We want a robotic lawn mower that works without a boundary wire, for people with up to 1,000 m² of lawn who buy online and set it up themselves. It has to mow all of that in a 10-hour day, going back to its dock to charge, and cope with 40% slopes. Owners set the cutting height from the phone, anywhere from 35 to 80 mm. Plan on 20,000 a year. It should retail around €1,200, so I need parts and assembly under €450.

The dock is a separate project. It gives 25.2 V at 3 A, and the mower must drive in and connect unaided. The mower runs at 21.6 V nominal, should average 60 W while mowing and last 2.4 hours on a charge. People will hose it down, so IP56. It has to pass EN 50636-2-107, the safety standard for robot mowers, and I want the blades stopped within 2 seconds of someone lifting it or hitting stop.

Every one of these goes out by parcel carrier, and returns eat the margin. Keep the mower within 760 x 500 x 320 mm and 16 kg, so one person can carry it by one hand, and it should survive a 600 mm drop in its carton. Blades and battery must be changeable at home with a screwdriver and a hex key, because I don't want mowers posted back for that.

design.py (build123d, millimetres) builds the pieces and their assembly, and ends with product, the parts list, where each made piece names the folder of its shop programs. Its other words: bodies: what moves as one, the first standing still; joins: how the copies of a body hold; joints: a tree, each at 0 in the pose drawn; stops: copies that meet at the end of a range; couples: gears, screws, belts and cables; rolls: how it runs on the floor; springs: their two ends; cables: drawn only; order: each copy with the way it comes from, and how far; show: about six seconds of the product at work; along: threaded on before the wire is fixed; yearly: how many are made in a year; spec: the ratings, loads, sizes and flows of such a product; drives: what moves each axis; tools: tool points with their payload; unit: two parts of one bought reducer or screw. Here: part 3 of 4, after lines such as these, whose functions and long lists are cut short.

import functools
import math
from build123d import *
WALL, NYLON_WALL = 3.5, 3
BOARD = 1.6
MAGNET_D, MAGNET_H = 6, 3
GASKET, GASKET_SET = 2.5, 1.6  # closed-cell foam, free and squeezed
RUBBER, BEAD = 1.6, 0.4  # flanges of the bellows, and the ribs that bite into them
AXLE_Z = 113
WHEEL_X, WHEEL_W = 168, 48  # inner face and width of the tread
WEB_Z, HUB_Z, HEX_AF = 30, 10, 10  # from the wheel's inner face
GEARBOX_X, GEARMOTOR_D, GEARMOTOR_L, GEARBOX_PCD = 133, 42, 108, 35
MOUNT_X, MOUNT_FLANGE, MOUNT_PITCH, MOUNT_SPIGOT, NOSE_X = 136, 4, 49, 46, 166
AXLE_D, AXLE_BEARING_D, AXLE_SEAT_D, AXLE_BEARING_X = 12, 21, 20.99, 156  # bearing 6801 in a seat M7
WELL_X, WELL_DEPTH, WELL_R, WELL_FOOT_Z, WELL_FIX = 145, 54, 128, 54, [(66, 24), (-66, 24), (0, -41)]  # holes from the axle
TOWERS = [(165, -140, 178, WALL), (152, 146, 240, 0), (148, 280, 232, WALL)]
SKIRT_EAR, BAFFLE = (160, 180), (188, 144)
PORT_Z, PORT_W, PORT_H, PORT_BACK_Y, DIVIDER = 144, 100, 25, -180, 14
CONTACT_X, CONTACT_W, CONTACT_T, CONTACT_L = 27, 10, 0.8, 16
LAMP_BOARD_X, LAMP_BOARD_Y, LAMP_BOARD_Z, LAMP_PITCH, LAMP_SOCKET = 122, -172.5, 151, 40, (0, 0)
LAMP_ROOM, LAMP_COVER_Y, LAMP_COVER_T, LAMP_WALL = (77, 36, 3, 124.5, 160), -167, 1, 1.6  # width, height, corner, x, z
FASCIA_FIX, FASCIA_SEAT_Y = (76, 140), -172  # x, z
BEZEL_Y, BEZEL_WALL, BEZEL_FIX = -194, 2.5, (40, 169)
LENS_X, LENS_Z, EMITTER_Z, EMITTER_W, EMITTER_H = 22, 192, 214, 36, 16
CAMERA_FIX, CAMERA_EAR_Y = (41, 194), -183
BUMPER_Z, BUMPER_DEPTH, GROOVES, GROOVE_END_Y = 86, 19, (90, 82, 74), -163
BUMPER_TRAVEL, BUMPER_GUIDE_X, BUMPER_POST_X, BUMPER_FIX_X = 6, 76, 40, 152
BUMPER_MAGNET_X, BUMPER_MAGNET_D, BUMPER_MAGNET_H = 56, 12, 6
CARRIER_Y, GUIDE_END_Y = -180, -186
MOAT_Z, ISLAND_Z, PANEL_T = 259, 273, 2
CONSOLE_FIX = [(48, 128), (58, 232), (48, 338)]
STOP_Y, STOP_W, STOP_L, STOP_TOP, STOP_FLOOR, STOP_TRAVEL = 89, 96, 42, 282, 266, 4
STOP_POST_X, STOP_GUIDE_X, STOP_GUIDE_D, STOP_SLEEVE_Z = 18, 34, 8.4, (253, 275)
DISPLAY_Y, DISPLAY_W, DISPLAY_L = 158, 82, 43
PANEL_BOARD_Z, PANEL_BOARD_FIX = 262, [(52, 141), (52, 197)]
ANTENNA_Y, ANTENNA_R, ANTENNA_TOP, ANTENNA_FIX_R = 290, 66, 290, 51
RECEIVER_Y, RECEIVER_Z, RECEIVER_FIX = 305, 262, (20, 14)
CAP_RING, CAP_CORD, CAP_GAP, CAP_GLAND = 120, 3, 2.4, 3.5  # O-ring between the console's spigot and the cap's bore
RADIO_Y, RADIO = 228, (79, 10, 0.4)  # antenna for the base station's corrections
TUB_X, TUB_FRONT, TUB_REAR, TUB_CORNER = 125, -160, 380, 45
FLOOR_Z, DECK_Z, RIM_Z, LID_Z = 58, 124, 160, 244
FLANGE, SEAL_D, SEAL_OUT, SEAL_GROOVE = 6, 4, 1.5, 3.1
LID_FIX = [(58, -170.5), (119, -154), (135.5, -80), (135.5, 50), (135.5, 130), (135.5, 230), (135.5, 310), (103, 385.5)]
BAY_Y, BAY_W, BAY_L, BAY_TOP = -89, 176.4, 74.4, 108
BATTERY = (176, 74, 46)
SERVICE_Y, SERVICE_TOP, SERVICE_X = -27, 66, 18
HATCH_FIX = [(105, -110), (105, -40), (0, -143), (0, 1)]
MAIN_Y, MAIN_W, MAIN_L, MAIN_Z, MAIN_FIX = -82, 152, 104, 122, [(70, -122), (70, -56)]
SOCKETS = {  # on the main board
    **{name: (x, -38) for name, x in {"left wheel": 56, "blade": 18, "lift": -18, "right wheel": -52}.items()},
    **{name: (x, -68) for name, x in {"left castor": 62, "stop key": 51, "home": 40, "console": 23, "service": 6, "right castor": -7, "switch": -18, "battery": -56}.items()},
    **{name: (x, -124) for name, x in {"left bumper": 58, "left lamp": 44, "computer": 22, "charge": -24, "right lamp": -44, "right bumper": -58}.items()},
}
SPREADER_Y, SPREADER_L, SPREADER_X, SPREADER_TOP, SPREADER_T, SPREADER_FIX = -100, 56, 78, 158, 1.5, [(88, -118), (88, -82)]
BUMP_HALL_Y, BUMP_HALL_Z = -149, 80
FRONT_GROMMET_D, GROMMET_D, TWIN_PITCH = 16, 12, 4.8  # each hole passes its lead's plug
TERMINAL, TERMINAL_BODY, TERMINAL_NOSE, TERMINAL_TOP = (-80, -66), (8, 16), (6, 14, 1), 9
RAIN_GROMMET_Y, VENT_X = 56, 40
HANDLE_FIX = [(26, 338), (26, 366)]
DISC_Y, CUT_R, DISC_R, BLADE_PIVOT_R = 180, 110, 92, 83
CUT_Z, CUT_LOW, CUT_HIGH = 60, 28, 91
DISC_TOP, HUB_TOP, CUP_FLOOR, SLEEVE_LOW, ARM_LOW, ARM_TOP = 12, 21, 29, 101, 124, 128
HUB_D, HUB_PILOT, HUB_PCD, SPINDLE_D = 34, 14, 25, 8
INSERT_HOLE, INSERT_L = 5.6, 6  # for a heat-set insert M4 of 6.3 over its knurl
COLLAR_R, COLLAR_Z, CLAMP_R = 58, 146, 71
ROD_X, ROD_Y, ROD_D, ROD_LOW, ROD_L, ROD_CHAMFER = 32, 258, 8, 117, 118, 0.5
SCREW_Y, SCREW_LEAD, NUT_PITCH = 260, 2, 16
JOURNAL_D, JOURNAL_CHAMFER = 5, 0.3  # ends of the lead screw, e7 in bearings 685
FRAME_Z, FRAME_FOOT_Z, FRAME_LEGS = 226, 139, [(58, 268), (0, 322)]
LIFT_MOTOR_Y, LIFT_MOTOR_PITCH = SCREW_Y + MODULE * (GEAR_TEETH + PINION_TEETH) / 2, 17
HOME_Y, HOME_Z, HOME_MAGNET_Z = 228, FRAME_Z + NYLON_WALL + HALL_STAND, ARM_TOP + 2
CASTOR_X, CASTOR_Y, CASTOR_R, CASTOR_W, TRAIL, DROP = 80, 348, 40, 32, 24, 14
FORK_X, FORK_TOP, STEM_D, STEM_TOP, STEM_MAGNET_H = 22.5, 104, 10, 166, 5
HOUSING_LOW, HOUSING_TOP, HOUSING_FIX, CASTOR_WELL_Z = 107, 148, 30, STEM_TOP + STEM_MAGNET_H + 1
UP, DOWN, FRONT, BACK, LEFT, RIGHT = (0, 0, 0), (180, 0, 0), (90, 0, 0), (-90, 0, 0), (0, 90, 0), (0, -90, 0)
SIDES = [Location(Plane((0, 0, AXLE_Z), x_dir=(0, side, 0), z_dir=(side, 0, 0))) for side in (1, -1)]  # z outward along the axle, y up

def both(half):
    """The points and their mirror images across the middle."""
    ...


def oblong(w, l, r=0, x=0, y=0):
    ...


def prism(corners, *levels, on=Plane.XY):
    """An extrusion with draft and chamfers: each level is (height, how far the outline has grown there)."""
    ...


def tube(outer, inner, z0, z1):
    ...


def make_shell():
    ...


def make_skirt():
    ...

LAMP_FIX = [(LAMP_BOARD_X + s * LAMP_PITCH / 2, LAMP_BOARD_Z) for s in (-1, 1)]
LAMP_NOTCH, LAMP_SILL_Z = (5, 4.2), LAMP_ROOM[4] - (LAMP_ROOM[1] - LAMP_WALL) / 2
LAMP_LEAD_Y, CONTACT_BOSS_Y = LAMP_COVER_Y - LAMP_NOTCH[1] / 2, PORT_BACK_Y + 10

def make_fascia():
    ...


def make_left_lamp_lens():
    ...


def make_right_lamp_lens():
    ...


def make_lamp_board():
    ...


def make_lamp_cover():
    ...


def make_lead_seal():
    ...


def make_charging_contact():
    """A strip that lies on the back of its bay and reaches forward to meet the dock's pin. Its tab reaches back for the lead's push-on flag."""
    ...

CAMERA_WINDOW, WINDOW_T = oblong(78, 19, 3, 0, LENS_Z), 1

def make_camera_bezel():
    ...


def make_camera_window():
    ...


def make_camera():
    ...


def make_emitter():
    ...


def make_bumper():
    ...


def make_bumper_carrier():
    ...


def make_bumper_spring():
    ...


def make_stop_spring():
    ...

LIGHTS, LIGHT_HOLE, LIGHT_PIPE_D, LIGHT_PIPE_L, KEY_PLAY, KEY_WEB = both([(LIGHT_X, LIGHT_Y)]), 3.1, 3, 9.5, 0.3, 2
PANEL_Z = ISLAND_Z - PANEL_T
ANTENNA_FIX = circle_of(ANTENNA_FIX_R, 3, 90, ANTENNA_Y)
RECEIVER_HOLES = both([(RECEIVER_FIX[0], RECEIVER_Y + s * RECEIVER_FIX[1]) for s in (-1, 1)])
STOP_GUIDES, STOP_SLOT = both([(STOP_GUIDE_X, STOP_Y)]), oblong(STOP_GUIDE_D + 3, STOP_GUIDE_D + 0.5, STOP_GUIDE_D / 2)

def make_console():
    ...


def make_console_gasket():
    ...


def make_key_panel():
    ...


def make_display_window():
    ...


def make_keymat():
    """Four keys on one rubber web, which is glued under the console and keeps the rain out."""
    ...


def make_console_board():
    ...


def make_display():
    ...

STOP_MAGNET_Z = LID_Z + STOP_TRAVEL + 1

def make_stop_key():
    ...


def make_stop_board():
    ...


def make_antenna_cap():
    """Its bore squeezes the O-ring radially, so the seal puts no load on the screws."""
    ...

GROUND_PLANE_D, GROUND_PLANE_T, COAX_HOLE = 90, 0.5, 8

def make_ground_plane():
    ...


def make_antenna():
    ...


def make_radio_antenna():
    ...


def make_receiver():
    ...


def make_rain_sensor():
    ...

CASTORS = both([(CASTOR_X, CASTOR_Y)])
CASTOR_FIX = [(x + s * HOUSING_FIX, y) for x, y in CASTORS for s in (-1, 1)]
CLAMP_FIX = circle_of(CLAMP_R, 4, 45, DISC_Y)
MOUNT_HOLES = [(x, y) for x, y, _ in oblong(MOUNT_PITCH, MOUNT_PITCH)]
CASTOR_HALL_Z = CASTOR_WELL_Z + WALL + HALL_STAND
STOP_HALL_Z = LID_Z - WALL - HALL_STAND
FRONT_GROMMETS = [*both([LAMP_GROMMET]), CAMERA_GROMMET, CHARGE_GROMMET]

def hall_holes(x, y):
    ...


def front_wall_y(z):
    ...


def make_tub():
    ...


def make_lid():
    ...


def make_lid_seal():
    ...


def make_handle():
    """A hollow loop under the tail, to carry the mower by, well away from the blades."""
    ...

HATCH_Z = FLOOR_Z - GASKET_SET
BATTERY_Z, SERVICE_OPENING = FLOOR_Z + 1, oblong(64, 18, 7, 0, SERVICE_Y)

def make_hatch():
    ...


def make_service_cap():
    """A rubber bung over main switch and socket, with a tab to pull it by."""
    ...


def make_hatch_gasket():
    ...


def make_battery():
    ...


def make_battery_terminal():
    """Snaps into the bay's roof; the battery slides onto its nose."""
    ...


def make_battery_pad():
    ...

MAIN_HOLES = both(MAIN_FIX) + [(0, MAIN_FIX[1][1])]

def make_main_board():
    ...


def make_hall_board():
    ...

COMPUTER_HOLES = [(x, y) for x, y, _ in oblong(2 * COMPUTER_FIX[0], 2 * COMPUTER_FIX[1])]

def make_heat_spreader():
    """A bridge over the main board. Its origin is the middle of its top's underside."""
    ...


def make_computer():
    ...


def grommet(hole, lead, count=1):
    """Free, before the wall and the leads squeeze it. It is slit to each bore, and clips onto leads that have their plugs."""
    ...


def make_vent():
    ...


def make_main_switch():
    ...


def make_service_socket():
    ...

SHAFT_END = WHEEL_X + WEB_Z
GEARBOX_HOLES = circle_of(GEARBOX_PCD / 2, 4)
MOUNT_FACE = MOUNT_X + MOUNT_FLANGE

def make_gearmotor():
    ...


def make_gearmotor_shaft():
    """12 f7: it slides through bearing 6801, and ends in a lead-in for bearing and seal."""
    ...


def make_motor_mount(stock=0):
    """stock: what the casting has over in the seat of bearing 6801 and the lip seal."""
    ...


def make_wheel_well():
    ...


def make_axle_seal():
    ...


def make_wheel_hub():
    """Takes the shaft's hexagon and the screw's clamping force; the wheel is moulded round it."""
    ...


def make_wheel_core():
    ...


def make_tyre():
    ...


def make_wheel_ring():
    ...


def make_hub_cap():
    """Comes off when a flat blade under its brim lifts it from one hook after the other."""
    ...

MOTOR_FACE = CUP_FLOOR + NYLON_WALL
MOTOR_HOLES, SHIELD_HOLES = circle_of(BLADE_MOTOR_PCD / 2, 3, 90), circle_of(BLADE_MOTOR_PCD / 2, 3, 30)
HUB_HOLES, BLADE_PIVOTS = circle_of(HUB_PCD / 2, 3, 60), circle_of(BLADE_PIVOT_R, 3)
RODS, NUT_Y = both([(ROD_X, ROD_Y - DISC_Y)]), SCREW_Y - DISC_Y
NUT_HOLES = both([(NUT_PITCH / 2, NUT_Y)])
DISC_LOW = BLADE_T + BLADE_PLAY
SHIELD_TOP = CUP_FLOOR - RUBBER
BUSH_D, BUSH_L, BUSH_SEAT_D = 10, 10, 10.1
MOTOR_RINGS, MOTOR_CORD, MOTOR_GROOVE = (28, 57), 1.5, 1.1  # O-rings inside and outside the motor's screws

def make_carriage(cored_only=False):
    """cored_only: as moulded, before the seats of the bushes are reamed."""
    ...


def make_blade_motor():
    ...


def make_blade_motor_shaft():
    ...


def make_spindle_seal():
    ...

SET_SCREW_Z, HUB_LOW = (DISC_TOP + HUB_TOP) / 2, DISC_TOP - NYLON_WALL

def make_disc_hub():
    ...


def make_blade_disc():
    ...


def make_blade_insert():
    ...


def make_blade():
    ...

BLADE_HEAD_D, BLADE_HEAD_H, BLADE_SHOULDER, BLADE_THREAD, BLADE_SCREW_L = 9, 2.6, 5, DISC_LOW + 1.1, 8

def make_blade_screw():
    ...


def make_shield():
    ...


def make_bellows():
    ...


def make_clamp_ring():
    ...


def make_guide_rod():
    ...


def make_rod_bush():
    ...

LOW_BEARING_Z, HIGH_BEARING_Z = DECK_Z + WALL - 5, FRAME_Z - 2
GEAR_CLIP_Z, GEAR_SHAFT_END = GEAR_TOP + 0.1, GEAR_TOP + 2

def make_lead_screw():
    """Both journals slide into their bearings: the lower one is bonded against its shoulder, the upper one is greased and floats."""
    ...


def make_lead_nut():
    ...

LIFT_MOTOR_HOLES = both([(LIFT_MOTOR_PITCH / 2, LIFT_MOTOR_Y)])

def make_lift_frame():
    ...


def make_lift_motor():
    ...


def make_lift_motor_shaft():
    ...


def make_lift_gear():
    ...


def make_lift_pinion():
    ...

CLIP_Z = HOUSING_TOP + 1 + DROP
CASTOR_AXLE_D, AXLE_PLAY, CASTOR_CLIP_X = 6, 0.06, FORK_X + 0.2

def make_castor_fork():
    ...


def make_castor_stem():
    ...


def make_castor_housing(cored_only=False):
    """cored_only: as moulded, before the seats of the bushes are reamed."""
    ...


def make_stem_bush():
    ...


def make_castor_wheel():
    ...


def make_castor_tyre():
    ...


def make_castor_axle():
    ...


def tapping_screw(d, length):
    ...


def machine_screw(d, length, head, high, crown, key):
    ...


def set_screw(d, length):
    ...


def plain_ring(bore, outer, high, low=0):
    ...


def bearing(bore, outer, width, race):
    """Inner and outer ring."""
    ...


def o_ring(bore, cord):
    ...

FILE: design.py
def e_clip(groove, outer, thick):
    with BuildPart() as clip:
        add(tube(outer, groove, 0, thick))
        add(prism(oblong(outer, 0.82 * groove, 0, outer / 2), (0, 0), (thick, 0)), mode=Mode.SUBTRACT)
    return clip.part


# ================================================================ assembly
def at(x, y, z, way=UP):
    return Location((x, y, z), way)


WHEELS = [side * Pos(0, 0, WHEEL_X) for side in SIDES]
CUTTER = at(0, DISC_Y, CUT_Z)
BLADES = [CUTTER * Rot(0, 0, 120 * k) * Pos(BLADE_PIVOT_R, 0) for k in range(3)]
SWIVELS = [at(x, y, 0) for x, y in CASTORS]
CASTOR_WHEELS = [swivel * at(0, TRAIL, CASTOR_R, LEFT) for swivel in SWIVELS]
CASTOR_BEARING_W = 6
HALL_BOARDS = [
    *[at(x, y, BUMP_HALL_Z) for x, y in both([(BUMPER_MAGNET_X, BUMP_HALL_Y)])],
    *[at(x, y, CASTOR_HALL_Z) for x, y in CASTORS],
    at(0, HOME_Y, HOME_Z),
]
STOP_BOARD = at(0, STOP_Y, STOP_HALL_Z, DOWN)
LAMP_BOARDS = [at(x, LAMP_BOARD_Y + BOARD, z, FRONT) for x, z in both([(LAMP_BOARD_X, LAMP_BOARD_Z)])]
CONTACTS = [at(CONTACT_X, PORT_BACK_Y, PORT_Z, FRONT), at(-CONTACT_X, PORT_BACK_Y, PORT_Z, FRONT) * Rot(0, 0, 180)]
SPREADER = at(0, SPREADER_Y, SPREADER_TOP - SPREADER_T)
GROMMETS = [at(x, front_wall_y(z - FRONT_GROMMET_D / 2) + WALL, z, BACK) for x, z in FRONT_GROMMETS]

if __name__ == "__main__":
    screw_13, screw_16, screw_25 = (tapping_screw(4.2, length) for length in (13, 16, 25))
    tiny_6, small_9 = tapping_screw(2.2, 6.5), tapping_screw(2.9, 9.5)
    m3_6, m3_8 = (machine_screw(3, length, 5.6, 2.4, 1.2, 2) for length in (6, 8))
    m4_10, m4_12, m4_14 = machine_screw(4, 10, 7.6, 2.2, 1.8, 2.5), machine_screw(4, 12, 7.6, 2.2, 1.8, 2.5), machine_screw(4, 14, 7, 4, 0.4, 3)
    m6_16, washer_6, washer_4, magnet = machine_screw(6, 16, 10, 6, 0.5, 5), plain_ring(6.4, 12, 1.6), plain_ring(4.3, 9, 0.8), plain_ring(0, MAGNET_D, MAGNET_H)
    axle_inner, axle_outer = bearing(AXLE_D, AXLE_BEARING_D, 5, 14.9)
    lift_inner, lift_outer = bearing(JOURNAL_D, 11, 5, 6.9)
    castor_inner, castor_outer = bearing(CASTOR_AXLE_D, 19, CASTOR_BEARING_W, 10.2)
    mount, gearmotor, gearmotor_shaft, axle_seal, mount_ring = make_motor_mount(), make_gearmotor(), make_gearmotor_shaft(), make_axle_seal(), o_ring(48, 2)
    wheel_well, wheel_core, tyre, wheel_ring, hub_cap = make_wheel_well(), make_wheel_core(), make_tyre(), make_wheel_ring(), make_hub_cap()
    fork, stem, housing, stem_bush, stem_clip = make_castor_fork(), make_castor_stem(), make_castor_housing(), make_stem_bush(), e_clip(8, 16, 1)
    castor_wheel, castor_tyre, castor_axle, spacer, axle_clip = make_castor_wheel(), make_castor_tyre(), make_castor_axle(), plain_ring(6.1, 9, 2.5), e_clip(5, 11, 0.7)
    hall_board, lamp_board, contact, lamp_grommet = make_hall_board(), make_lamp_board(), make_charging_contact(), grommet(FRONT_GROMMET_D, 2.5)
    wheel_hub, wheel_washer, stem_magnet = make_wheel_hub(), plain_ring(6.4, 18, 1.6), plain_ring(0, STEM_D, STEM_MAGNET_H)
    bumper_magnet, fascia_washer, gearmotor_washer = plain_ring(0, BUMPER_MAGNET_D, BUMPER_MAGNET_H), plain_ring(4.3, 9, 1), plain_ring(4.1, 7, 1)
    blade, blade_screw, insert, rod, rod_bush = make_blade(), make_blade_screw(), make_blade_insert(), make_guide_rod(), make_rod_bush()
    bumper_spring, stop_spring, bearing_spacer = make_bumper_spring(), make_stop_spring(), plain_ring(6.1, 9, 20, -10)
    lamp_cover, lead_seal, light_pipe, gear_clip = make_lamp_cover(), make_lead_seal(), plain_ring(0, LIGHT_PIPE_D, LIGHT_PIPE_L, -LIGHT_PIPE_L), e_clip(3.2, 7, 0.6)
    guides, stop_posts = both([(BUMPER_GUIDE_X, BUMPER_Z)]), both([(STOP_POST_X, STOP_Y)])
    assembly = Compound(children=[
        at(0, 0, 0) * make_tub(),  # Tub-1
        at(0, 0, RIM_Z - SEAL_GROOVE + SEAL_D / 2) * make_lid_seal(),  # Lid seal-1
        at(0, 0, 0) * make_lid(),  # Lid-1
        *[at(x, y, RIM_Z + WALL) * screw_16 for x, y in both(LID_FIX)],  # Lid screw
        at(VENT_X, RAIN_GROMMET_Y, LID_Z) * make_vent(),  # Vent-1
        *[place * lamp_grommet for place in GROMMETS[:2]],  # Lamp grommet
        GROMMETS[2] * grommet(FRONT_GROMMET_D, 3.5),  # Camera grommet-1
        GROMMETS[3] * grommet(FRONT_GROMMET_D, 2.5, 2),  # Twin grommet-1
        at(0, RAIN_GROMMET_Y, LID_Z) * grommet(GROMMET_D, 2),  # Rain grommet-1
        at(0, 0, 0) * make_handle(),  # Handle-1
        *[at(x, y, DECK_Z - NYLON_WALL, DOWN) * screw_13 for x, y in both(HANDLE_FIX)],  # Handle screw
        at(0, 0, 0) * make_shell(),  # Shell-1
        *[at(x, y, top - WALL, DOWN) * screw_16 for x, y, top, _ in both(TOWERS)],  # Shell screw
        at(0, 0, 0) * make_skirt(),  # Skirt-1
        *[at(x, y, RIM_Z + 2 * WALL) * screw_13 for x, y in both([SKIRT_EAR])],  # Skirt screw
        at(0, 0, 0) * make_fascia(),  # Fascia-1
        *[at(x, TUB_FRONT + WALL, z, BACK) * fascia_washer for x, z in both([FASCIA_FIX])],  # Fascia washer
        *[at(x, TUB_FRONT + WALL + 1, z, BACK) * screw_25 for x, z in both([FASCIA_FIX])],  # Fascia screw
        at(0, 0, 0) * make_left_lamp_lens(),  # Left lamp lens-1
        at(0, 0, 0) * make_right_lamp_lens(),  # Right lamp lens-1
        *[place * lamp_board for place in LAMP_BOARDS],  # Lamp board
        *[at(x, LAMP_BOARD_Y + BOARD, z, BACK) * small_9 for x, z in both(LAMP_FIX)],  # Lamp screw
        *[at(x, y, LAMP_SILL_Z) * lead_seal for x, y in both([(LAMP_BOARD_X, LAMP_LEAD_Y)])],  # Lead seal
        *[at(x, LAMP_COVER_Y, z, BACK) * lamp_cover for x, z in both([LAMP_ROOM[3:]])],  # Lamp cover
        *[place * contact for place in CONTACTS],  # Charging contact
        *[place * Pos(0, 0, CONTACT_T) * small_9 for place in CONTACTS],  # Contact screw
        at(0, 0, 0) * make_camera_bezel(),  # Camera bezel-1
        *[at(x, BEZEL_Y + 2 * BEZEL_WALL, z, BACK) * small_9 for x, z in both([BEZEL_FIX])],  # Bezel screw
        at(0, BEZEL_Y + WINDOW_T, LENS_Z, FRONT) * make_camera_window(),  # Camera window-1
        at(0, 0, 0) * make_camera(),  # Camera-1
        at(0, 0, 0) * make_emitter(),  # Emitter-1
        *[at(x, CAMERA_EAR_Y + 2, z, BACK) * small_9 for x, z in both([CAMERA_FIX])],  # Camera screw
        at(0, 0, 0) * make_bumper(),  # Bumper-1
        at(0, 0, 0) * make_bumper_carrier(),  # Bumper carrier-1
        *[at(x, CARRIER_Y, z, BACK) * screw_13 for x, z in both([(BUMPER_FIX_X, BUMPER_Z)])],  # Bumper screw
        *[at(x, TUB_FRONT, z, FRONT) * bumper_spring for x, z in guides],  # Bumper spring
        *[at(x, GUIDE_END_Y, z, FRONT) * washer_6 for x, z in guides],  # Guide washer
        *[at(x, GUIDE_END_Y - 1.6, z, FRONT) * screw_16 for x, z in guides],  # Guide screw
        *[at(x, TUB_FRONT - BUMPER_TRAVEL + 1, z, FRONT) * bumper_magnet for x, z in both([(BUMPER_MAGNET_X, BUMPER_Z)])],  # Bumper magnet
        at(0, 0, 0) * make_console(),  # Console-1
        at(0, 0, LID_Z) * make_console_gasket(),  # Console gasket-1
        *[at(x, y, LID_Z - WALL, DOWN) * screw_13 for x, y in both(CONSOLE_FIX)],  # Console screw
        at(0, 0, PANEL_Z) * make_key_panel(),  # Key panel-1
        at(0, 0, PANEL_Z) * make_display_window(),  # Display window-1
        *[at(x, y, ISLAND_Z + 0.2) * light_pipe for x, y in LIGHTS],  # Light pipe
        at(0, 0, 0) * make_keymat(),  # Keymat-1
        at(0, 0, PANEL_BOARD_Z - BOARD) * make_console_board(),  # Console board-1
        at(0, DISPLAY_Y, PANEL_BOARD_Z) * make_display(),  # Display-1
        *[at(x, y, PANEL_BOARD_Z - BOARD, DOWN) * tiny_6 for x, y in both(PANEL_BOARD_FIX)],  # Console board screw
        at(0, 0, 0) * make_stop_key(),  # Stop key-1
        *[at(x, y, STOP_FLOOR) * stop_spring for x, y in stop_posts],  # Stop spring
        *[at(x, y, STOP_FLOOR - WALL, DOWN) * washer_4 for x, y in stop_posts],  # Stop washer
        *[at(x, y, STOP_FLOOR - WALL - 0.8, DOWN) * small_9 for x, y in stop_posts],  # Stop screw
        *[at(x, y, STOP_MAGNET_Z) * magnet for x, y in STOP_GUIDES],  # Stop magnet
        STOP_BOARD * make_stop_board(),  # Stop board-1
        at(0, 0, 0) * make_rain_sensor(),  # Rain sensor-1
        at(0, ANTENNA_Y, 0) * make_antenna_cap(),  # Antenna cap-1
        at(0, ANTENNA_Y, ISLAND_Z + CAP_GLAND / 2) * o_ring(CAP_RING, CAP_CORD),  # Cap O-ring-1
        *[at(x, y, ISLAND_Z - WALL, DOWN) * small_9 for x, y in ANTENNA_FIX],  # Cap screw
        at(0, ANTENNA_Y, ISLAND_Z) * make_ground_plane(),  # Ground plane-1
        at(0, ANTENNA_Y, ISLAND_Z + GROUND_PLANE_T) * make_antenna(),  # Antenna-1
        at(0, RADIO_Y, ISLAND_Z - WALL, DOWN) * make_radio_antenna(),  # Radio antenna-1
        at(0, RECEIVER_Y, RECEIVER_Z, DOWN) * make_receiver(),  # RTK receiver-1
        *[at(x, y, RECEIVER_Z - BOARD, DOWN) * small_9 for x, y in RECEIVER_HOLES],  # Receiver screw
        at(0, 0, MAIN_Z) * make_main_board(),  # Main board-1
        *[at(x, y, MAIN_Z + BOARD) * small_9 for x, y in MAIN_HOLES],  # Main board screw
        SPREADER * make_heat_spreader(),  # Heat spreader-1
        *[at(x, y, MAIN_Z + SPREADER_T) * small_9 for x, y in both(SPREADER_FIX)],  # Spreader screw
        at(0, SPREADER_Y, SPREADER_TOP) * make_computer(),  # Vision computer-1
        *[SPREADER * at(x, y, 0, DOWN) * m3_6 for x, y in COMPUTER_HOLES],  # Computer screw
        *[place * hall_board for place in HALL_BOARDS],  # Hall board
        *[place * Pos(x, y, BOARD) * tiny_6 for place in [*HALL_BOARDS, STOP_BOARD] for x, y in hall_holes(0, 0)],  # Hall screw
        at(*TERMINAL, BAY_TOP) * make_battery_terminal(),  # Battery terminal-1
        at(0, BAY_Y, BATTERY_Z) * make_battery(),  # Battery-1
        at(0, BAY_Y, BATTERY_Z + BATTERY[2]) * make_battery_pad(),  # Battery pad-1
        at(0, 0, 0) * make_hatch(),  # Hatch-1
        at(0, 0, 0) * make_service_cap(),  # Service cap-1
        at(0, 0, HATCH_Z - (GASKET - GASKET_SET) / 2) * make_hatch_gasket(),  # Hatch gasket-1
        *[at(x, y, HATCH_Z - WALL, DOWN) * screw_16 for x, y in both(HATCH_FIX)],  # Hatch screw
        at(-SERVICE_X, SERVICE_Y, SERVICE_TOP, DOWN) * make_main_switch(),  # Main switch-1
        at(SERVICE_X, SERVICE_Y, SERVICE_TOP, DOWN) * make_service_socket(),  # Service socket-1
        *[side * mount for side in SIDES],  # Motor mount
        *[side * Pos(0, 0, MOUNT_X + 0.5) * mount_ring for side in SIDES],  # Mount O-ring
        *[side * Pos(x, y, MOUNT_FACE) * screw_13 for side in SIDES for x, y in MOUNT_HOLES],  # Mount screw
        *[side * gearmotor for side in SIDES],  # Gearmotor
        *[side * gearmotor_shaft for side in SIDES],  # Gearmotor shaft
        *[side * Pos(x, y, MOUNT_FACE) * gearmotor_washer for side in SIDES for x, y in GEARBOX_HOLES],  # Gearmotor washer
        *[side * Pos(x, y, MOUNT_FACE + 1) * m4_14 for side in SIDES for x, y in GEARBOX_HOLES],  # Gearmotor screw
        *[side * Pos(0, 0, AXLE_BEARING_X) * axle_outer for side in SIDES],  # Axle bearing outer
        *[side * Pos(0, 0, AXLE_BEARING_X) * axle_inner for side in SIDES],  # Axle bearing inner
        *[side * Pos(0, 0, AXLE_BEARING_X + 5.4) * axle_seal for side in SIDES],  # Axle seal
        *[side * wheel_well for side in SIDES],  # Wheel well
        *[side * Pos(x, y, WELL_X + 3) * screw_13 for side in SIDES for x, y in WELL_FIX],  # Well screw
        *[wheel * wheel_hub for wheel in WHEELS],  # Wheel hub
        *[wheel * wheel_core for wheel in WHEELS],  # Wheel core
        *[wheel * tyre for wheel in WHEELS],  # Tyre
        *[wheel * Pos(0, 0, WEB_Z + WALL) * wheel_washer for wheel in WHEELS],  # Wheel washer
        *[wheel * Pos(0, 0, WEB_Z + WALL + 1.6) * m6_16 for wheel in WHEELS],  # Wheel screw
        *[wheel * wheel_ring for wheel in WHEELS],  # Wheel ring
        *[wheel * hub_cap for wheel in WHEELS],  # Hub cap
        *[at(x, y, ROD_LOW) * rod for x, y in both([(ROD_X, ROD_Y)])],  # Guide rod
        at(0, 0, 0) * make_lift_frame(),  # Lift frame-1
        *[at(x, y, FRAME_FOOT_Z + NYLON_WALL) * screw_13 for x, y in both(FRAME_LEGS)],  # Frame screw
        *[at(0, SCREW_Y, z) * lift_outer for z in (LOW_BEARING_Z, HIGH_BEARING_Z)],  # Lift bearing outer
        *[at(0, SCREW_Y, z) * lift_inner for z in (LOW_BEARING_Z, HIGH_BEARING_Z)],  # Lift bearing inner
        at(0, SCREW_Y, 0) * make_lead_screw(),  # Lead screw-1
        at(0, SCREW_Y, 0) * make_lift_gear(),  # Lift gear-1
        at(0, LIFT_MOTOR_Y, 0) * make_lift_pinion(),  # Lift pinion-1
        at(0, SCREW_Y, GEAR_CLIP_Z) * gear_clip,  # Gear clip-1
        at(0, LIFT_MOTOR_Y, GEAR_CLIP_Z) * gear_clip,  # Pinion clip-1
        at(0, LIFT_MOTOR_Y, FRAME_Z) * make_lift_motor(),  # Lift motor-1
        at(0, LIFT_MOTOR_Y, FRAME_Z) * make_lift_motor_shaft(),  # Lift motor shaft-1
        *[at(x, y, FRAME_Z + NYLON_WALL) * m3_8 for x, y in LIFT_MOTOR_HOLES],  # Lift motor screw
        CUTTER * make_carriage(),  # Carriage-1
        *[CUTTER * Pos(x, y, z) * rod_bush for z in (SLEEVE_LOW, ARM_TOP - BUSH_L) for x, y in RODS],  # Rod bush
        CUTTER * Pos(0, NUT_Y, ARM_LOW) * make_lead_nut(),  # Lead nut-1
        *[CUTTER * Pos(x, y, ARM_TOP) * m3_8 for x, y in NUT_HOLES],  # Nut screw
        CUTTER * Pos(0, HOME_Y - DISC_Y, HOME_MAGNET_Z) * magnet,  # Home magnet-1
        CUTTER * make_bellows(),  # Bellows-1
        at(0, DISC_Y, COLLAR_Z + RUBBER) * make_clamp_ring(),  # Clamp ring-1
        *[at(x, y, COLLAR_Z + RUBBER + NYLON_WALL) * screw_13 for x, y in CLAMP_FIX],  # Clamp screw
        CUTTER * Pos(0, 0, MOTOR_FACE - MOTOR_GROOVE + MOTOR_CORD / 2) * o_ring(MOTOR_RINGS[0], MOTOR_CORD),  # Inner motor ring-1
        CUTTER * Pos(0, 0, MOTOR_FACE - MOTOR_GROOVE + MOTOR_CORD / 2) * o_ring(MOTOR_RINGS[1], MOTOR_CORD),  # Outer motor ring-1
        CUTTER * make_blade_motor(),  # Blade motor-1
        CUTTER * make_blade_motor_shaft(),  # Blade motor shaft-1
        *[CUTTER * at(x, y, CUP_FLOOR, DOWN) * m4_10 for x, y in MOTOR_HOLES],  # Blade motor screw
        CUTTER * Pos(0, 0, HUB_TOP + 1.5) * make_spindle_seal(),  # Spindle seal-1
        CUTTER * make_shield(),  # Shield-1
        *[CUTTER * at(x, y, SHIELD_TOP - 2.4, DOWN) * m4_14 for x, y in SHIELD_HOLES],  # Shield screw
        CUTTER * make_disc_hub(),  # Disc hub-1
        CUTTER * at(15, 0, SET_SCREW_Z, LEFT) * set_screw(4, 12),  # Hub set screw-1
        CUTTER * make_blade_disc(),  # Blade disc-1
        *[CUTTER * at(x, y, DISC_TOP - NYLON_WALL, DOWN) * m4_12 for x, y in HUB_HOLES],  # Disc screw
        *[place * at(0, 0, DISC_LOW, DOWN) * insert for place in BLADES],  # Blade insert
        *[place * blade for place in BLADES],  # Blade
        *[place * at(0, 0, 0, DOWN) * blade_screw for place in BLADES],  # Blade screw
        *[swivel * housing for swivel in SWIVELS],  # Castor housing
        *[at(x, y, DECK_Z - NYLON_WALL, DOWN) * screw_13 for x, y in CASTOR_FIX],  # Castor screw
        *[swivel * end * stem_bush for swivel in SWIVELS for end in (at(0, 0, HOUSING_LOW, DOWN), at(0, 0, HOUSING_TOP))],  # Stem bush
        *[swivel * stem for swivel in SWIVELS],  # Castor stem
        *[swivel * Pos(0, 0, CLIP_Z) * stem_clip for swivel in SWIVELS],  # Stem clip
        *[swivel * Pos(0, 0, STEM_TOP) * stem_magnet for swivel in SWIVELS],  # Stem magnet
        *[swivel * fork for swivel in SWIVELS],  # Castor fork
        *[wheel * castor_axle for wheel in CASTOR_WHEELS],  # Castor axle
        *[wheel * Pos(0, 0, CASTOR_CLIP_X) * axle_clip for wheel in CASTOR_WHEELS],  # Axle clip
        *[wheel * at(0, 0, 0, way) * Pos(0, 0, CASTOR_W / 2) * spacer for wheel in CASTOR_WHEELS for way in (UP, DOWN)],  # Castor spacer
        *[wheel * at(0, 0, 0, way) * Pos(0, 0, CASTOR_W / 2 - CASTOR_BEARING_W) * castor_inner for wheel in CASTOR_WHEELS for way in (UP, DOWN)],  # Castor bearing inner
        *[wheel * at(0, 0, 0, way) * Pos(0, 0, CASTOR_W / 2 - CASTOR_BEARING_W) * castor_outer for wheel in CASTOR_WHEELS for way in (UP, DOWN)],  # Castor bearing outer
        *[wheel * bearing_spacer for wheel in CASTOR_WHEELS],  # Bearing spacer
        *[wheel * castor_wheel for wheel in CASTOR_WHEELS],  # Castor wheel
        *[wheel * castor_tyre for wheel in CASTOR_WHEELS],  # Castor tyre
    ])


# ================================================================ product
def copies(name, *numbers):
    """copies("Screw", 3) is Screw-1 to Screw-3; copies("Screw", 2, 4) is Screw-2 to Screw-4."""
    first, last = numbers if len(numbers) == 2 else (1, *numbers)
    return [f"{name}-{k}" for k in range(first, last + 1)]


def each(k, *names):
    return [f"{name}-{k}" for name in names]


def made(name, material, finish, **more):
    return {name: {"folder": name.lower().replace(" ", "_"), "material": material, "finish": finish, **more}}


def bought(standard, *names, **more):
    return {name: {"bought": standard, **more} for name in names}


def tapped(d, pitch, places, z0, z1):
    return [{"male": False, "d": d, "pitch": pitch, "from": [x, y, z0], "to": [x, y, z1]} for x, y in places]


def put(names, way, travel):
    return {"put": [names] if isinstance(names, str) else names, "from": way, "travel": travel}


def group(name, first, *steps):
    return {"group": name, "steps": [{"put": [first]}, *steps]}


ABOVE, BELOW, AHEAD, BEHIND = [0, 0, 1], [0, 0, -1], [0, -1, 0], [0, 1, 0]
PORT, STARBOARD = [1, 0, 0], [-1, 0, 0]
HANDS = [(1, "left", PORT, STARBOARD), (2, "right", STARBOARD, PORT)]
WHITE, BLACK, GREY, STEEL = "#f1f1f4 plastic", "#1b1b1d plastic", "#2c2c2f plastic", "stainless steel"
GEARMOTOR = "brushless planetary gear motor 42 mm, 21.6 V 30 W, 100:1, 40 rpm, Hall sensors, 12 mm shaft with hexagon"
BLADE_MOTOR = "brushless motor 63 mm, 21.6 V 88 W, 2800 rpm, Hall sensors, winding thermistor, two sealed ball bearings, 8 mm shaft"
LIFT_MOTOR = "brushless gear motor 25 mm, 21.6 V 2 W, 25:1, 240 rpm, Hall sensors"
LEAD_SCREW = "lead screw Tr8 x 2 with machined ends and brass flange nut"
LIFT_BEARING, CASTOR_BEARING = "sealed ball bearing 685-2RS", "sealed ball bearing 626-2RS"
CAMERA = "stereo camera module 5 V 2 W, IP67, with time-of-flight emitter"

PIECES = {
    **made("Shell", "ASA", WHITE),
    **made("Skirt", "PP", BLACK),
    **made("Fascia", "ASA", BLACK),
    **made("Left lamp lens", "PC", "clear"),
    **made("Right lamp lens", "PC", "clear"),
    **made("Lamp board", "FR4", "white plastic"),
    **made("Lamp cover", "PC", BLACK),
    **made("Charging contact", "phosphor bronze", "nickel"),
    **made("Camera bezel", "ASA", BLACK),
    **made("Camera window", "PC", "clear"),
    **made("Bumper", "PP", BLACK),
    **made("Bumper carrier", "PA6-GF30", BLACK),
    **made("Bumper spring", "stainless steel 304", STEEL),
    **made("Console", "ASA", GREY),
    **made("Console gasket", "foam", "black foam"),
    **made("Key panel", "PC", GREY),
    **made("Display window", "PC", "clear"),
    **made("Keymat", "rubber EPDM", "#3a3a3d plastic"),
    **made("Console board", "FR4", "green plastic"),
    **made("Stop key", "ASA", "#e0202c plastic"),
    **made("Stop board", "FR4", "green plastic"),
    **made("Stop spring", "stainless steel 304", STEEL),
    **made("Antenna cap", "ASA", GREY),
    **made("Ground plane", "aluminium 5052-H32", "aluminium"),
    **made("Tub", "PP-GF30", GREY),
    **made("Lid", "PC-ABS", GREY),
    **made("Lid seal", "silicone", "#d8dde0 plastic"),
    **made("Handle", "PA6-GF30", BLACK),
    **made("Hatch", "PP-GF30", GREY),
    **made("Hatch gasket", "foam", "black foam"),
    **made("Service cap", "rubber EPDM", "black rubber"),
    **made("Battery pad", "foam", "black foam"),
    **made("Main board", "FR4", "green plastic"),
    **made("Hall board", "FR4", "green plastic"),
    **made("Heat spreader", "aluminium 5052-H32", "aluminium"),
    **made("Motor mount", "aluminium A380", "aluminium"),
    **made("Wheel well", "PP", BLACK),
    **made("Wheel hub", "sintered stainless steel", STEEL),
    **made("Wheel core", "PP-GF30", BLACK),
    **made("Tyre", "TPE", "black rubber"),
    **made("Wheel ring", "ASA", "#45cfe0 plastic"),
    **made("Hub cap", "ASA", BLACK),
    **made("Guide rod", "stainless steel 304", STEEL),
    **made("Lift frame", "PA6-GF30", BLACK),
    **made("Lift gear", "acetal (POM)", "white plastic"),
    **made("Lift pinion", "PA6", "#e8e0c8 plastic"),
    **made("Carriage", "PA6-GF30", BLACK),
    **made("Bellows", "rubber EPDM", "black rubber"),
    **made("Clamp ring", "PA6-GF30", BLACK),
    **made("Shield", "PP-GF30", BLACK),
    **made("Disc hub", "aluminium 6061-T6", "anodised aluminium", threads=tapped(4, 0.7, HUB_HOLES, DISC_TOP, HUB_TOP) + [{"male": False, "d": 4, "pitch": 0.7, "from": [HUB_D / 2, 0, SET_SCREW_Z], "to": [SPINDLE_D / 2, 0, SET_SCREW_Z]}]),
    **made("Blade disc", "PA6-GF30", BLACK),
    **made("Blade", "spring steel", "zinc steel"),
    **made("Blade screw", "stainless steel 304", STEEL, threads=[{"male": True, "d": 4, "pitch": 0.7, "from": [0, 0, -BLADE_THREAD], "to": [0, 0, -BLADE_SCREW_L]}]),
    **made("Castor housing", "PA6-GF30", BLACK),
    **made("Castor stem", "stainless steel 304", STEEL),
    **made("Castor fork", "PA6-GF30", BLACK),
    **made("Castor axle", "stainless steel 304", STEEL),
    **made("Castor wheel", "PP", GREY),
    **made("Castor tyre", "TPE", "black rubber"),
    **bought(GEARMOTOR, "Gearmotor", finish="steel", grams=680, threads=tapped(4, 0.7, GEARBOX_HOLES, GEARBOX_X, GEARBOX_X - 8)),
    **bought(GEARMOTOR, "Gearmotor shaft", finish=STEEL, grams=70, threads=tapped(6, 1, [(0, 0)], SHAFT_END, SHAFT_END - 15)),
    **bought(BLADE_MOTOR, "Blade motor", finish="zinc steel", grams=820, threads=tapped(4, 0.7, MOTOR_HOLES + SHIELD_HOLES, MOTOR_FACE, MOTOR_FACE + 9)),
    **bought(BLADE_MOTOR, "Blade motor shaft", finish=STEEL, grams=34),
    **bought(LIFT_MOTOR, "Lift motor", finish="steel", grams=100, threads=tapped(3, 0.5, both([(LIFT_MOTOR_PITCH / 2, 0)]), 0, -6)),
    **bought(LIFT_MOTOR, "Lift motor shaft", finish=STEEL, grams=2),
    **bought(LEAD_SCREW, "Lead screw", finish=STEEL, grams=36),
    **bought(LEAD_SCREW, "Lead nut", finish="brass", grams=15, threads=tapped(3, 0.5, both([(NUT_PITCH / 2, 0)]), 0, -4.5)),
    **bought("lithium-ion battery pack 6S3P 21.6 V 7.5 Ah with protection board, thermistor and contact socket", "Battery", finish="#1f5fc4 plastic", grams=1200),

    **bought("snap-in blade terminal 20 A, five poles, keyed", "Battery terminal", finish="black plastic", material="PA6", grams=5),
    **bought(CAMERA, "Camera", finish="#20262e plastic", grams=70),
    **bought(CAMERA, "Emitter", finish="#c4d0dc plastic", grams=10),
    **bought("vision computer module 5 V 6 W in a finned case, with Wi-Fi and Bluetooth", "Vision computer", finish="aluminium", grams=95, threads=tapped(3, 0.5, COMPUTER_HOLES, 0, 6)),
    **bought("RTK receiver module 5 V 1 W with correction radio", "RTK receiver", finish="green plastic", grams=18),
    **bought("multi-band ceramic patch antenna 50 x 50, self-adhesive", "Antenna", finish="#d9cdb4 plastic", grams=95),
    **bought("flexible antenna 868/915 MHz, 79 x 10, self-adhesive, with U.FL lead", "Radio antenna", finish="black plastic", grams=1),
    **bought("LCD module 3.3 V, 86 x 46", "Display", finish="#77787b plastic", grams=32),
    **bought("light pipe 3 x 9.5", "Light pipe", finish="clear", material="PC", grams=0.1),
    **bought("two-pin rain sensor", "Rain sensor", finish="blackened steel", grams=5),
    **bought("snap-in panel socket USB Type-C", "Service socket", finish="black plastic", material="PA6", grams=6),
    **bought("snap-in membrane vent with its own seal, 12 mm hole", "Vent", finish="black plastic", material="PA6", grams=2),
    **bought("slit sealing grommet for two 2.5 mm leads, 16 mm hole", "Twin grommet", finish="black rubber", material="rubber EPDM", grams=2),
    **bought("slit sealing grommet for a 2.5 mm lead, 16 mm hole", "Lamp grommet", finish="black rubber", material="rubber EPDM", grams=2),
    **bought("slit sealing grommet for a 3.5 mm lead, 16 mm hole", "Camera grommet", finish="black rubber", material="rubber EPDM", grams=2),
    **bought("slit sealing grommet for a 2 mm lead, 12 mm hole", "Rain grommet", finish="black rubber", material="rubber EPDM", grams=1),
    **bought("bonded sealing washer 4.3 x 9 x 1", "Fascia washer", finish=STEEL, grams=0.3),
    **bought("bonded sealing washer 4.1 x 7 x 1", "Gearmotor washer", finish=STEEL, grams=0.2),
    **bought("nitrile wire seal for a 2.5 mm lead", "Lead seal", finish="black rubber", material="rubber NBR", grams=0.1),
    **bought("radial shaft seal 12 x 21 x 4", "Axle seal", finish="black rubber", material="rubber NBR", grams=2),
    **bought("radial shaft seal 8 x 16 x 5", "Spindle seal", finish="black rubber", material="rubber NBR", grams=2),
    **bought("PTFE-lined plain bush 8 x 10 x 10", "Rod bush", finish="bronze", material="phosphor bronze", grams=2),
    **bought("flanged plain bush 10 x 12 x 10", "Stem bush", finish="#e8e0c8 plastic", material="acetal (POM)", grams=1),
    **bought("spacer 6 x 9 x 2.5", "Castor spacer", finish=STEEL, grams=0.7),
    **bought("spacer 6 x 9 x 20", "Bearing spacer", finish=STEEL, grams=5.4),
    **bought("SWITCH rocker", "Main switch"),
    **bought("BEARING 6801", "Axle bearing outer", "Axle bearing inner"),
    **bought(LIFT_BEARING, "Lift bearing outer", finish="steel", grams=1.4),
    **bought(LIFT_BEARING, "Lift bearing inner", finish="steel", grams=0.6),
    **bought(CASTOR_BEARING, "Castor bearing outer", finish="steel", grams=6),
    **bought(CASTOR_BEARING, "Castor bearing inner", finish="steel", grams=2.3),
    **bought("ORING 48x2", "Mount O-ring"),
    **bought("ORING 120x3", "Cap O-ring"),
    **bought("ORING 28x1.5", "Inner motor ring"),
    **bought("ORING 57x1.5", "Outer motor ring"),
    **bought("MAGNET 12x6", "Bumper magnet"),
    **bought("MAGNET 10x5", "Stem magnet"),
    **bought("MAGNET 6x3", "Stop magnet", "Home magnet"),
    **bought("DIN6799 8", "Stem clip"),
    **bought("DIN6799 5", "Axle clip"),
    **bought("DIN6799 3.2", "Gear clip", "Pinion clip"),
    **bought("heat-set insert M4 x 6, 6.3 over the knurl, for a 5.6 hole", "Blade insert", finish="brass", material="brass C360", grams=0.7, threads=tapped(4, 0.7, [(0, 0)], 0, -INSERT_L)),
    **bought("ISO7089 M6", "Guide washer"),
    **bought("large washer ISO 7093, 6.4 x 18 x 1.6", "Wheel washer", finish=STEEL, grams=2.8),
    **bought("ISO7089 M4", "Stop washer"),
    **bought("TAPPING 4.2x16", "Lid screw", "Shell screw", "Guide screw", "Hatch screw"),
    **bought("TAPPING 4.2x25", "Fascia screw"),
    **bought("TAPPING 4.2x13", "Skirt screw", "Bumper screw", "Console screw", "Mount screw", "Frame screw", "Clamp screw", "Castor screw", "Well screw", "Handle screw"),
    **bought("TAPPING 2.9x9.5", "Lamp screw", "Contact screw", "Bezel screw", "Camera screw", "Stop screw", "Cap screw", "Receiver screw", "Main board screw", "Spreader screw"),
    **bought("TAPPING 2.2x6.5", "Hall screw", "Console board screw"),
    # The machine screws, and the blade screws too, come with a locking patch on their threads.
    **bought("ISO7045 M3x6", "Computer screw"),
    **bought("ISO7045 M3x8", "Lift motor screw", "Nut screw"),
    **bought("ISO7380 M4x10", "Blade motor screw", finish=STEEL),
    **bought("ISO7380 M4x12", "Disc screw", finish=STEEL),
    **bought("ISO4762 M4x14", "Gearmotor screw", "Shield screw", finish=STEEL),
    **bought("ISO4762 M6x16", "Wheel screw", finish=STEEL),
    **bought("ISO4026 M4x12", "Hub set screw", finish=STEEL),
}

BODIES = {
    "chassis": ["Tub-1"],
    "bumper": ["Bumper-1", "Bumper carrier-1", *copies("Bumper screw", 2), *copies("Bumper magnet", 2)],
    "stop key": ["Stop key-1", *copies("Stop magnet", 2), *copies("Stop washer", 2), *copies("Stop screw", 2)],
    "carriage": [*each(1, "Carriage", "Lead nut", "Home magnet", "Inner motor ring", "Outer motor ring", "Blade motor", "Spindle seal", "Shield", "Bellows"), *copies("Rod bush", 4), *copies("Nut screw", 2), *copies("Blade motor screw", 3), *copies("Shield screw", 3)],
    "service cap": ["Service cap-1"],
    "lead screw": [*each(1, "Lead screw", "Lift gear", "Gear clip"), *copies("Lift bearing inner", 2)],
    "lift rotor": each(1, "Lift motor shaft", "Lift pinion", "Pinion clip"),
    "disc": [*each(1, "Blade motor shaft", "Disc hub", "Hub set screw", "Blade disc"), *copies("Disc screw", 3), *copies("Blade insert", 3), *copies("Blade screw", 3)],
    **{f"blade {k}": [f"Blade-{k}"] for k in (1, 2, 3)},
}
JOINTS = [
    {"name": "cutting height", "type": "slide", "on": "chassis", "moves": "carriage", "at": [0, ROD_Y, CUT_Z + ARM_LOW], "axis": ABOVE, "range": [CUT_LOW - CUT_Z, CUT_HIGH - CUT_Z]},
    {"name": "lead screw", "type": "hinge", "on": "chassis", "moves": "lead screw", "at": [0, SCREW_Y, FRAME_Z], "axis": ABOVE},
    {"name": "lift rotor", "type": "hinge", "on": "chassis", "moves": "lift rotor", "at": [0, LIFT_MOTOR_Y, FRAME_Z], "axis": ABOVE},
    {"name": "blade disc", "type": "hinge", "on": "carriage", "moves": "disc", "at": [0, DISC_Y, CUT_Z + MOTOR_FACE], "axis": ABOVE},
    # Each blade swings freely on its screw, and is flung outward when the disc spins.
    *[{"name": f"blade {k}", "type": "hinge", "on": "disc", "moves": f"blade {k}", "at": [x, DISC_Y + y, CUT_Z], "axis": ABOVE, "holds_by": "load"} for k, (x, y) in enumerate(BLADE_PIVOTS, 1)],
    {"name": "bumper", "type": "slide", "on": "chassis", "moves": "bumper", "at": [0, CARRIER_Y, BUMPER_Z], "axis": BEHIND, "range": [0, BUMPER_TRAVEL]},
    {"name": "stop key", "type": "slide", "on": "chassis", "moves": "stop key", "at": [0, STOP_Y, STOP_FLOOR], "axis": BELOW, "range": [0, STOP_TRAVEL]},
    {"name": "service cap", "type": "slide", "on": "chassis", "moves": "service cap", "at": [0, SERVICE_Y, HATCH_Z], "axis": BELOW, "range": [0, 30], "comes_out": True, "holds_by": ["Service cap-1", "Hatch-1"]},
]
JOINS = [
    *[[name, "Tub-1", "press"] for name in (*copies("Lamp grommet", 2), "Camera grommet-1", "Twin grommet-1", "Lift bearing outer-1")],
    ["Main switch-1", "Tub-1", "press"],
    *[[name, "Console-1", "glue"] for name in ("Key panel-1", "Display window-1", "Keymat-1", "Rain sensor-1", "Ground plane-1", "Radio antenna-1", *copies("Light pipe", 2))],
    *[[name, "Fascia-1", "glue"] for name in ("Left lamp lens-1", "Right lamp lens-1", *copies("Lead seal", 2), *copies("Lamp cover", 2))],
    *[[name, "Bumper carrier-1", "glue"] for name in copies("Bumper magnet", 2)],
    *[[name, "Carriage-1", "glue"] for name in copies("Rod bush", 4)],
    *[[name, "Blade disc-1", "press"] for name in copies("Blade insert", 3)],  # knurled, and melted in
    ["Lift bearing inner-1", "Lead screw-1", "glue"],  # medium-strength retaining compound, with activator; it cures once the lift frame is screwed down
    ["Service socket-1", "Tub-1", "snap"],
    ["Battery terminal-1", "Tub-1", "snap"],
    ["Spindle seal-1", "Carriage-1", "press"],
    ["Rain grommet-1", "Lid-1", "press"],
    ["Vent-1", "Lid-1", "snap"],
    ["Battery pad-1", "Battery-1", "glue"],
    ["Antenna-1", "Ground plane-1", "glue"],
    ["Camera window-1", "Camera bezel-1", "glue"],
    ["Display-1", "Console board-1", "glue"],
    *[[name, "Stop key-1", "glue"] for name in copies("Stop magnet", 2)],
    ["Home magnet-1", "Carriage-1", "glue"],
    ["Lift bearing outer-2", "Lift frame-1", "press"],
    ["Gear clip-1", "Lead screw-1", "snap"],
    ["Pinion clip-1", "Lift motor shaft-1", "snap"],
]
STOPS = [
    {"joint": "cutting height", "at": CUT_LOW - CUT_Z, "between": ["Carriage-1", "Tub-1"]},
    {"joint": "cutting height", "at": CUT_HIGH - CUT_Z, "between": ["Carriage-1", "Lift frame-1"]},
    {"joint": "service cap", "at": 0, "between": ["Service cap-1", "Hatch-1"]},
    {"joint": "bumper", "at": 0, "between": ["Bumper carrier-1", "Guide washer-1"]},
    {"joint": "bumper", "at": BUMPER_TRAVEL, "between": ["Bumper carrier-1", "Tub-1"]},
    {"joint": "stop key", "at": 0, "between": ["Stop washer-1", "Console-1"]},
    {"joint": "stop key", "at": STOP_TRAVEL, "between": ["Stop key-1", "Console-1"]},
]
DRIVE_UNITS, CASTOR_STEPS, WHEEL_STEPS = [], [], []
for (k, hand, out, inboard), (x, y) in zip(HANDS, CASTORS):
    pair, four = (2 * k - 1, 2 * k), (4 * k - 3, 4 * k)
    BODIES[f"{hand} wheel"] = each(k, "Gearmotor shaft", "Axle bearing inner", "Wheel hub", "Wheel core", "Tyre", "Wheel washer", "Wheel screw", "Wheel ring", "Hub cap")
    BODIES[f"{hand} castor"] = [*each(k, "Castor stem", "Stem clip", "Stem magnet", "Castor fork", "Castor axle", "Axle clip", "Bearing spacer"), *copies("Castor spacer", *pair), *copies("Castor bearing inner", *pair)]
    BODIES[f"{hand} castor wheel"] = [*each(k, "Castor wheel", "Castor tyre"), *copies("Castor bearing outer", *pair)]
    JOINTS += [
        {"name": f"{hand} wheel", "type": "hinge", "on": "chassis", "moves": f"{hand} wheel", "at": [out[0] * AXLE_BEARING_X, 0, AXLE_Z], "axis": PORT},
        # The ground pushes the stem up and swivels it; it drops by its weight when the mower is lifted.
        {"name": f"{hand} castor", "type": "turn-slide", "on": "chassis", "moves": f"{hand} castor", "at": [x, y, DECK_Z], "axis": ABOVE, "range": [-DROP, 0], "lifted": True, "holds_by": "load"},
        {"name": f"{hand} castor wheel", "type": "hinge", "on": f"{hand} castor", "moves": f"{hand} castor wheel", "at": [x, y + TRAIL, CASTOR_R], "axis": PORT},
    ]
    JOINS += [
        [*each(k, "Axle bearing outer", "Motor mount"), "press"],
        [*each(k, "Axle seal", "Motor mount"), "press"],
        [*each(k, "Axle bearing inner", "Gearmotor shaft"), "glue"],  # medium-strength retaining compound, with activator; it cures once the gearmotor's screws are tight
        [*each(k, "Wheel core", "Wheel hub"), "overmould"],
        [*each(k, "Tyre", "Wheel core"), "overmould"],
        [*each(k, "Hub cap", "Wheel core"), "snap"],
        [*each(k, "Castor tyre", "Castor wheel"), "overmould"],
        [*each(k, "Castor stem", "Castor fork"), "press"],  # on a knurl
        [*each(k, "Castor axle", "Castor fork"), "press"],  # on a knurl
        [*each(k, "Stem magnet", "Castor stem"), "glue"],
        [*each(k, "Stem clip", "Castor stem"), "snap"],
        [*each(k, "Axle clip", "Castor axle"), "snap"],
        *[[name, f"Castor housing-{k}", "press"] for name in copies("Stem bush", *pair)],
        *[[name, f"Castor wheel-{k}", "press"] for name in copies("Castor bearing outer", *pair)],  # the spacers keep them against their shoulders
    ]
    DRIVE_UNITS += [
        group(
            f"{hand} drive",
            f"Motor mount-{k}",
            # The bare mount stands on its spigot on the anvil, and the ram bears on the outer ring.
            put(each(k, "Axle bearing outer", "Axle bearing inner"), out, 45),
            put(f"Mount O-ring-{k}", inboard, 10),
            put(each(k, "Gearmotor", "Gearmotor shaft"), inboard, 70),
            put(copies("Gearmotor washer", *four), out, 30),
            put(copies("Gearmotor screw", *four), out, 45),
            put(f"Axle seal-{k}", out, 40),
        ),
        put(f"@{hand} drive", out, 120),
        put(copies("Mount screw", *four), out, 45),
    ]
    CASTOR_STEPS += [
        group(
            f"{hand} roller",
            f"Castor wheel-{k}",
            {"put": [f"Castor tyre-{k}"], "in_place": "poured"},  # injected over the wheel
            put(each(pair[0], "Castor bearing outer", "Castor bearing inner"), PORT, 10),
            put(f"Bearing spacer-{k}", STARBOARD, 30),
            put(each(pair[1], "Castor bearing outer", "Castor bearing inner"), STARBOARD, 10),
            put(f"Castor spacer-{pair[0]}", PORT, 5),
            put(f"Castor spacer-{pair[1]}", STARBOARD, 5),
        ),
        group(f"{hand} housing", f"Castor housing-{k}", put(f"Stem bush-{pair[0]}", BELOW, 15), put(f"Stem bush-{pair[1]}", ABOVE, 15)),
        group(
            f"{hand} castor",
            f"Castor fork-{k}",
            put(f"Castor stem-{k}", ABOVE, 25),
            put(f"@{hand} roller", BELOW, 60),
            put(f"Castor axle-{k}", STARBOARD, 55),
            put(f"Axle clip-{k}", ABOVE, 12),
            put(f"@{hand} housing", ABOVE, 70),
            put(f"Stem clip-{k}", STARBOARD, 16),
            put(f"Stem magnet-{k}", ABOVE, 5),
        ),
        put(f"@{hand} castor", BELOW, 180),
        put(copies("Castor screw", *pair), BELOW, 30),
    ]
    WHEEL_STEPS += [
        # The core is injected round the hub, and the tyre over the core
        group(f"{hand} tyred wheel", f"Wheel core-{k}", put(f"Wheel hub-{k}", inboard, 40), {"put": [f"Tyre-{k}"], "in_place": "poured"}),
        put(f"@{hand} tyred wheel", out, 70),
        put(f"Wheel washer-{k}", out, 25),
        put(f"Wheel screw-{k}", out, 35),
        put(f"Wheel ring-{k}", out, 10),
        put(f"Hub cap-{k}", out, 20),
    ]

ORDER = [
    {"put": ["Tub-1"]},
    put(copies("Hall board", 4), ABOVE, 100),
    put(copies("Hall screw", 8), ABOVE, 100),
    put(["Main switch-1", "Service socket-1"], BELOW, 30),
    put("Battery terminal-1", BELOW, 65),
    put(copies("Bumper spring", 2), AHEAD, 30),
    group("carrier", "Bumper carrier-1", put(copies("Bumper magnet", 2), BEHIND, 8)),
    put("@carrier", AHEAD, 30),
    put(copies("Guide washer", 2), AHEAD, 5),
    put(copies("Guide screw", 2), AHEAD, 20),
    put("Bumper-1", AHEAD, 60),
    put(copies("Bumper screw", 2), BEHIND, 25),
    group("camera", "Camera bezel-1", put("Camera window-1", AHEAD, 8), put(["Camera-1", "Emitter-1"], BEHIND, 20), put(copies("Camera screw", 2), BEHIND, 20)),
    group(
        "nose",
        "Fascia-1",
        put(["Left lamp lens-1", "Right lamp lens-1"], BEHIND, 40),
        put(copies("Lamp board", 2), BEHIND, 20),
        put(copies("Lamp screw", 4), BEHIND, 20),
        put(copies("Lead seal", 2), BEHIND, 15),
        put(copies("Lamp cover", 2), BEHIND, 15),
        put(copies("Charging contact", 2), AHEAD, 40),
        put(copies("Contact screw", 2), AHEAD, 45),
        put("@camera", BEHIND, 40),
        put(copies("Bezel screw", 2), BEHIND, 25),
    ),
    put("@nose", AHEAD, 70),
    # The tub is still empty, so a straight driver has room inside it. Each screw carries its washer.
    *[step for k in (1, 2) for step in (group(f"sealing screw {k}", f"Fascia screw-{k}", put(f"Fascia washer-{k}", AHEAD, 28)), put(f"@sealing screw {k}", BEHIND, 30))],
    put([*copies("Lamp grommet", 2), "Camera grommet-1", "Twin grommet-1"], BEHIND, 12),  # once the plugs have passed the holes
    *DRIVE_UNITS,
    put(copies("Guide rod", 2), ABOVE, 60),
    put(["Lift bearing outer-1", "Lift bearing inner-1"], ABOVE, 60),
    put("Bellows-1", ABOVE, 150),
    put("Clamp ring-1", ABOVE, 100),
    put(copies("Clamp screw", 4), ABOVE, 100),
    group(
        "cutter",
        "Carriage-1",
        put(copies("Rod bush", 2), BELOW, 15),
        put(copies("Rod bush", 3, 4), ABOVE, 15),
        put("Spindle seal-1", BELOW, 10),
        put("Home magnet-1", ABOVE, 10),
        put(["Inner motor ring-1", "Outer motor ring-1"], ABOVE, 110),
        put(["Blade motor-1", "Blade motor shaft-1"], ABOVE, 125),
        put(copies("Blade motor screw", 3), BELOW, 25),
        put("Disc hub-1", BELOW, 15),
        put("Hub set screw-1", PORT, 20),
        put(["Lead screw-1", "Lead nut-1"], BELOW, 70),
        put(copies("Nut screw", 2), ABOVE, 60),
    ),
    put("@cutter", ABOVE, 170),
    group(
        "lift",
        "Lift frame-1",
        put(["Lift bearing outer-2", "Lift bearing inner-2"], BELOW, 15),
        put(["Lift motor-1", "Lift motor shaft-1"], BELOW, 100),
        put(copies("Lift motor screw", 2), ABOVE, 20),
        put("Hall board-5", ABOVE, 10),
        put(copies("Hall screw", 9, 10), ABOVE, 15),
    ),
    put("@lift", ABOVE, 110),
    put(copies("Frame screw", 3), ABOVE, 110),
    put("Lift gear-1", ABOVE, 12),
    put("Lift pinion-1", ABOVE, 12),
    put(["Gear clip-1", "Pinion clip-1"], STARBOARD, 8),
    put("Main board-1", ABOVE, 120),
    put(copies("Main board screw", 5), ABOVE, 120),
    group("computer", "Heat spreader-1", put("Vision computer-1", ABOVE, 10), put(copies("Computer screw", 4), BELOW, 45)),
    put("@computer", ABOVE, 120),
    put(copies("Spreader screw", 4), ABOVE, 120),
    put("Lid seal-1", ABOVE, 90),
    group("key", "Stop key-1", put(copies("Stop magnet", 2), BELOW, 5)),
    group("board", "Console board-1", put("Display-1", ABOVE, 10)),
    group(
        "console",
        "Console-1",
        put("Key panel-1", ABOVE, 10),
        put("Display window-1", ABOVE, 10),
        put(copies("Light pipe", 2), ABOVE, 15),
        put("Keymat-1", BELOW, 35),
        put("@board", BELOW, 30),
        put(copies("Console board screw", 4), BELOW, 30),
        put("Rain sensor-1", BELOW, 20),
        put(copies("Stop spring", 2), ABOVE, 15),
        put("@key", ABOVE, 35),
        put(copies("Stop washer", 2), BELOW, 25),
        put(copies("Stop screw", 2), BELOW, 30),
        put("Ground plane-1", ABOVE, 10),
        put("Antenna-1", ABOVE, 10),
        put("Cap O-ring-1", ABOVE, 15),
        put("Antenna cap-1", ABOVE, 20),
        put(copies("Cap screw", 3), BELOW, 40),
        put("Radio antenna-1", BELOW, 30),
        put("RTK receiver-1", BELOW, 25),
        put(copies("Receiver screw", 4), BELOW, 30),
    ),
    group(
        "lid",
        "Lid-1",
        put(["Rain grommet-1", "Vent-1"], ABOVE, 10),
        put("Stop board-1", BELOW, 80),
        put(copies("Hall screw", 11, 12), BELOW, 85),
        put("Console gasket-1", ABOVE, 10),
        put("@console", ABOVE, 20),
        put(copies("Console screw", 6), BELOW, 100),
    ),
    put("@lid", ABOVE, 100),
    put(copies("Lid screw", 16), ABOVE, 150),
    group("battery", "Battery-1", put("Battery pad-1", ABOVE, 10)),
    put("@battery", BELOW, 60),
    group("hatch", "Hatch-1", put("Hatch gasket-1", ABOVE, 10)),
    put("@hatch", BELOW, 15),
    put(copies("Hatch screw", 6), BELOW, 20),
    put("Service cap-1", BELOW, 15),
    put("Wheel well-1", PORT, 60),
    put("Wheel well-2", STARBOARD, 60),
    put(copies("Well screw", 3), PORT, 60),
    put(copies("Well screw", 4, 6), STARBOARD, 60),
    put("Skirt-1", ABOVE, 250),
    put(copies("Skirt screw", 2), ABOVE, 140),
    put("Shell-1", ABOVE, 160),
    put(copies("Shell screw", 6), BELOW, 200),
    put("Shield-1", BELOW, 45),
    put(copies("Shield screw", 3), BELOW, 50),
    group("disc", "Blade disc-1", put(copies("Blade insert", 3), BELOW, 10), put(copies("Blade", 3), BELOW, 5), put(copies("Blade screw", 3), BELOW, 12)),
    put("@disc", BELOW, 25),
    put(copies("Disc screw", 3), BELOW, 35),
    put("Handle-1", BELOW, 70),
    put(copies("Handle screw", 4), BELOW, 75),
    *CASTOR_STEPS,
    *WHEEL_STEPS,
]


def lead(d, cores, finish, *points):
    """Each point is x, y, z, the way the lead runs there, and its body if that isn't the chassis."""
    return {"d": d, "cores": cores, "finish": finish, "through": [[body[0] if body else "chassis", [x, y, z], list(way)] for x, y, z, way, *body in points]}


def plug(socket, top):
    """The last length of a lead, down into its socket on the main board."""
    return (*SOCKETS[socket], top, BELOW), (*SOCKETS[socket], MAIN_Z + BOARD, BELOW)


SHEATH, SIGNAL, RED_WIRE = "black rubber", "grey rubber", "red rubber"
PANEL_PLUG_Z = PANEL_BOARD_Z - BOARD
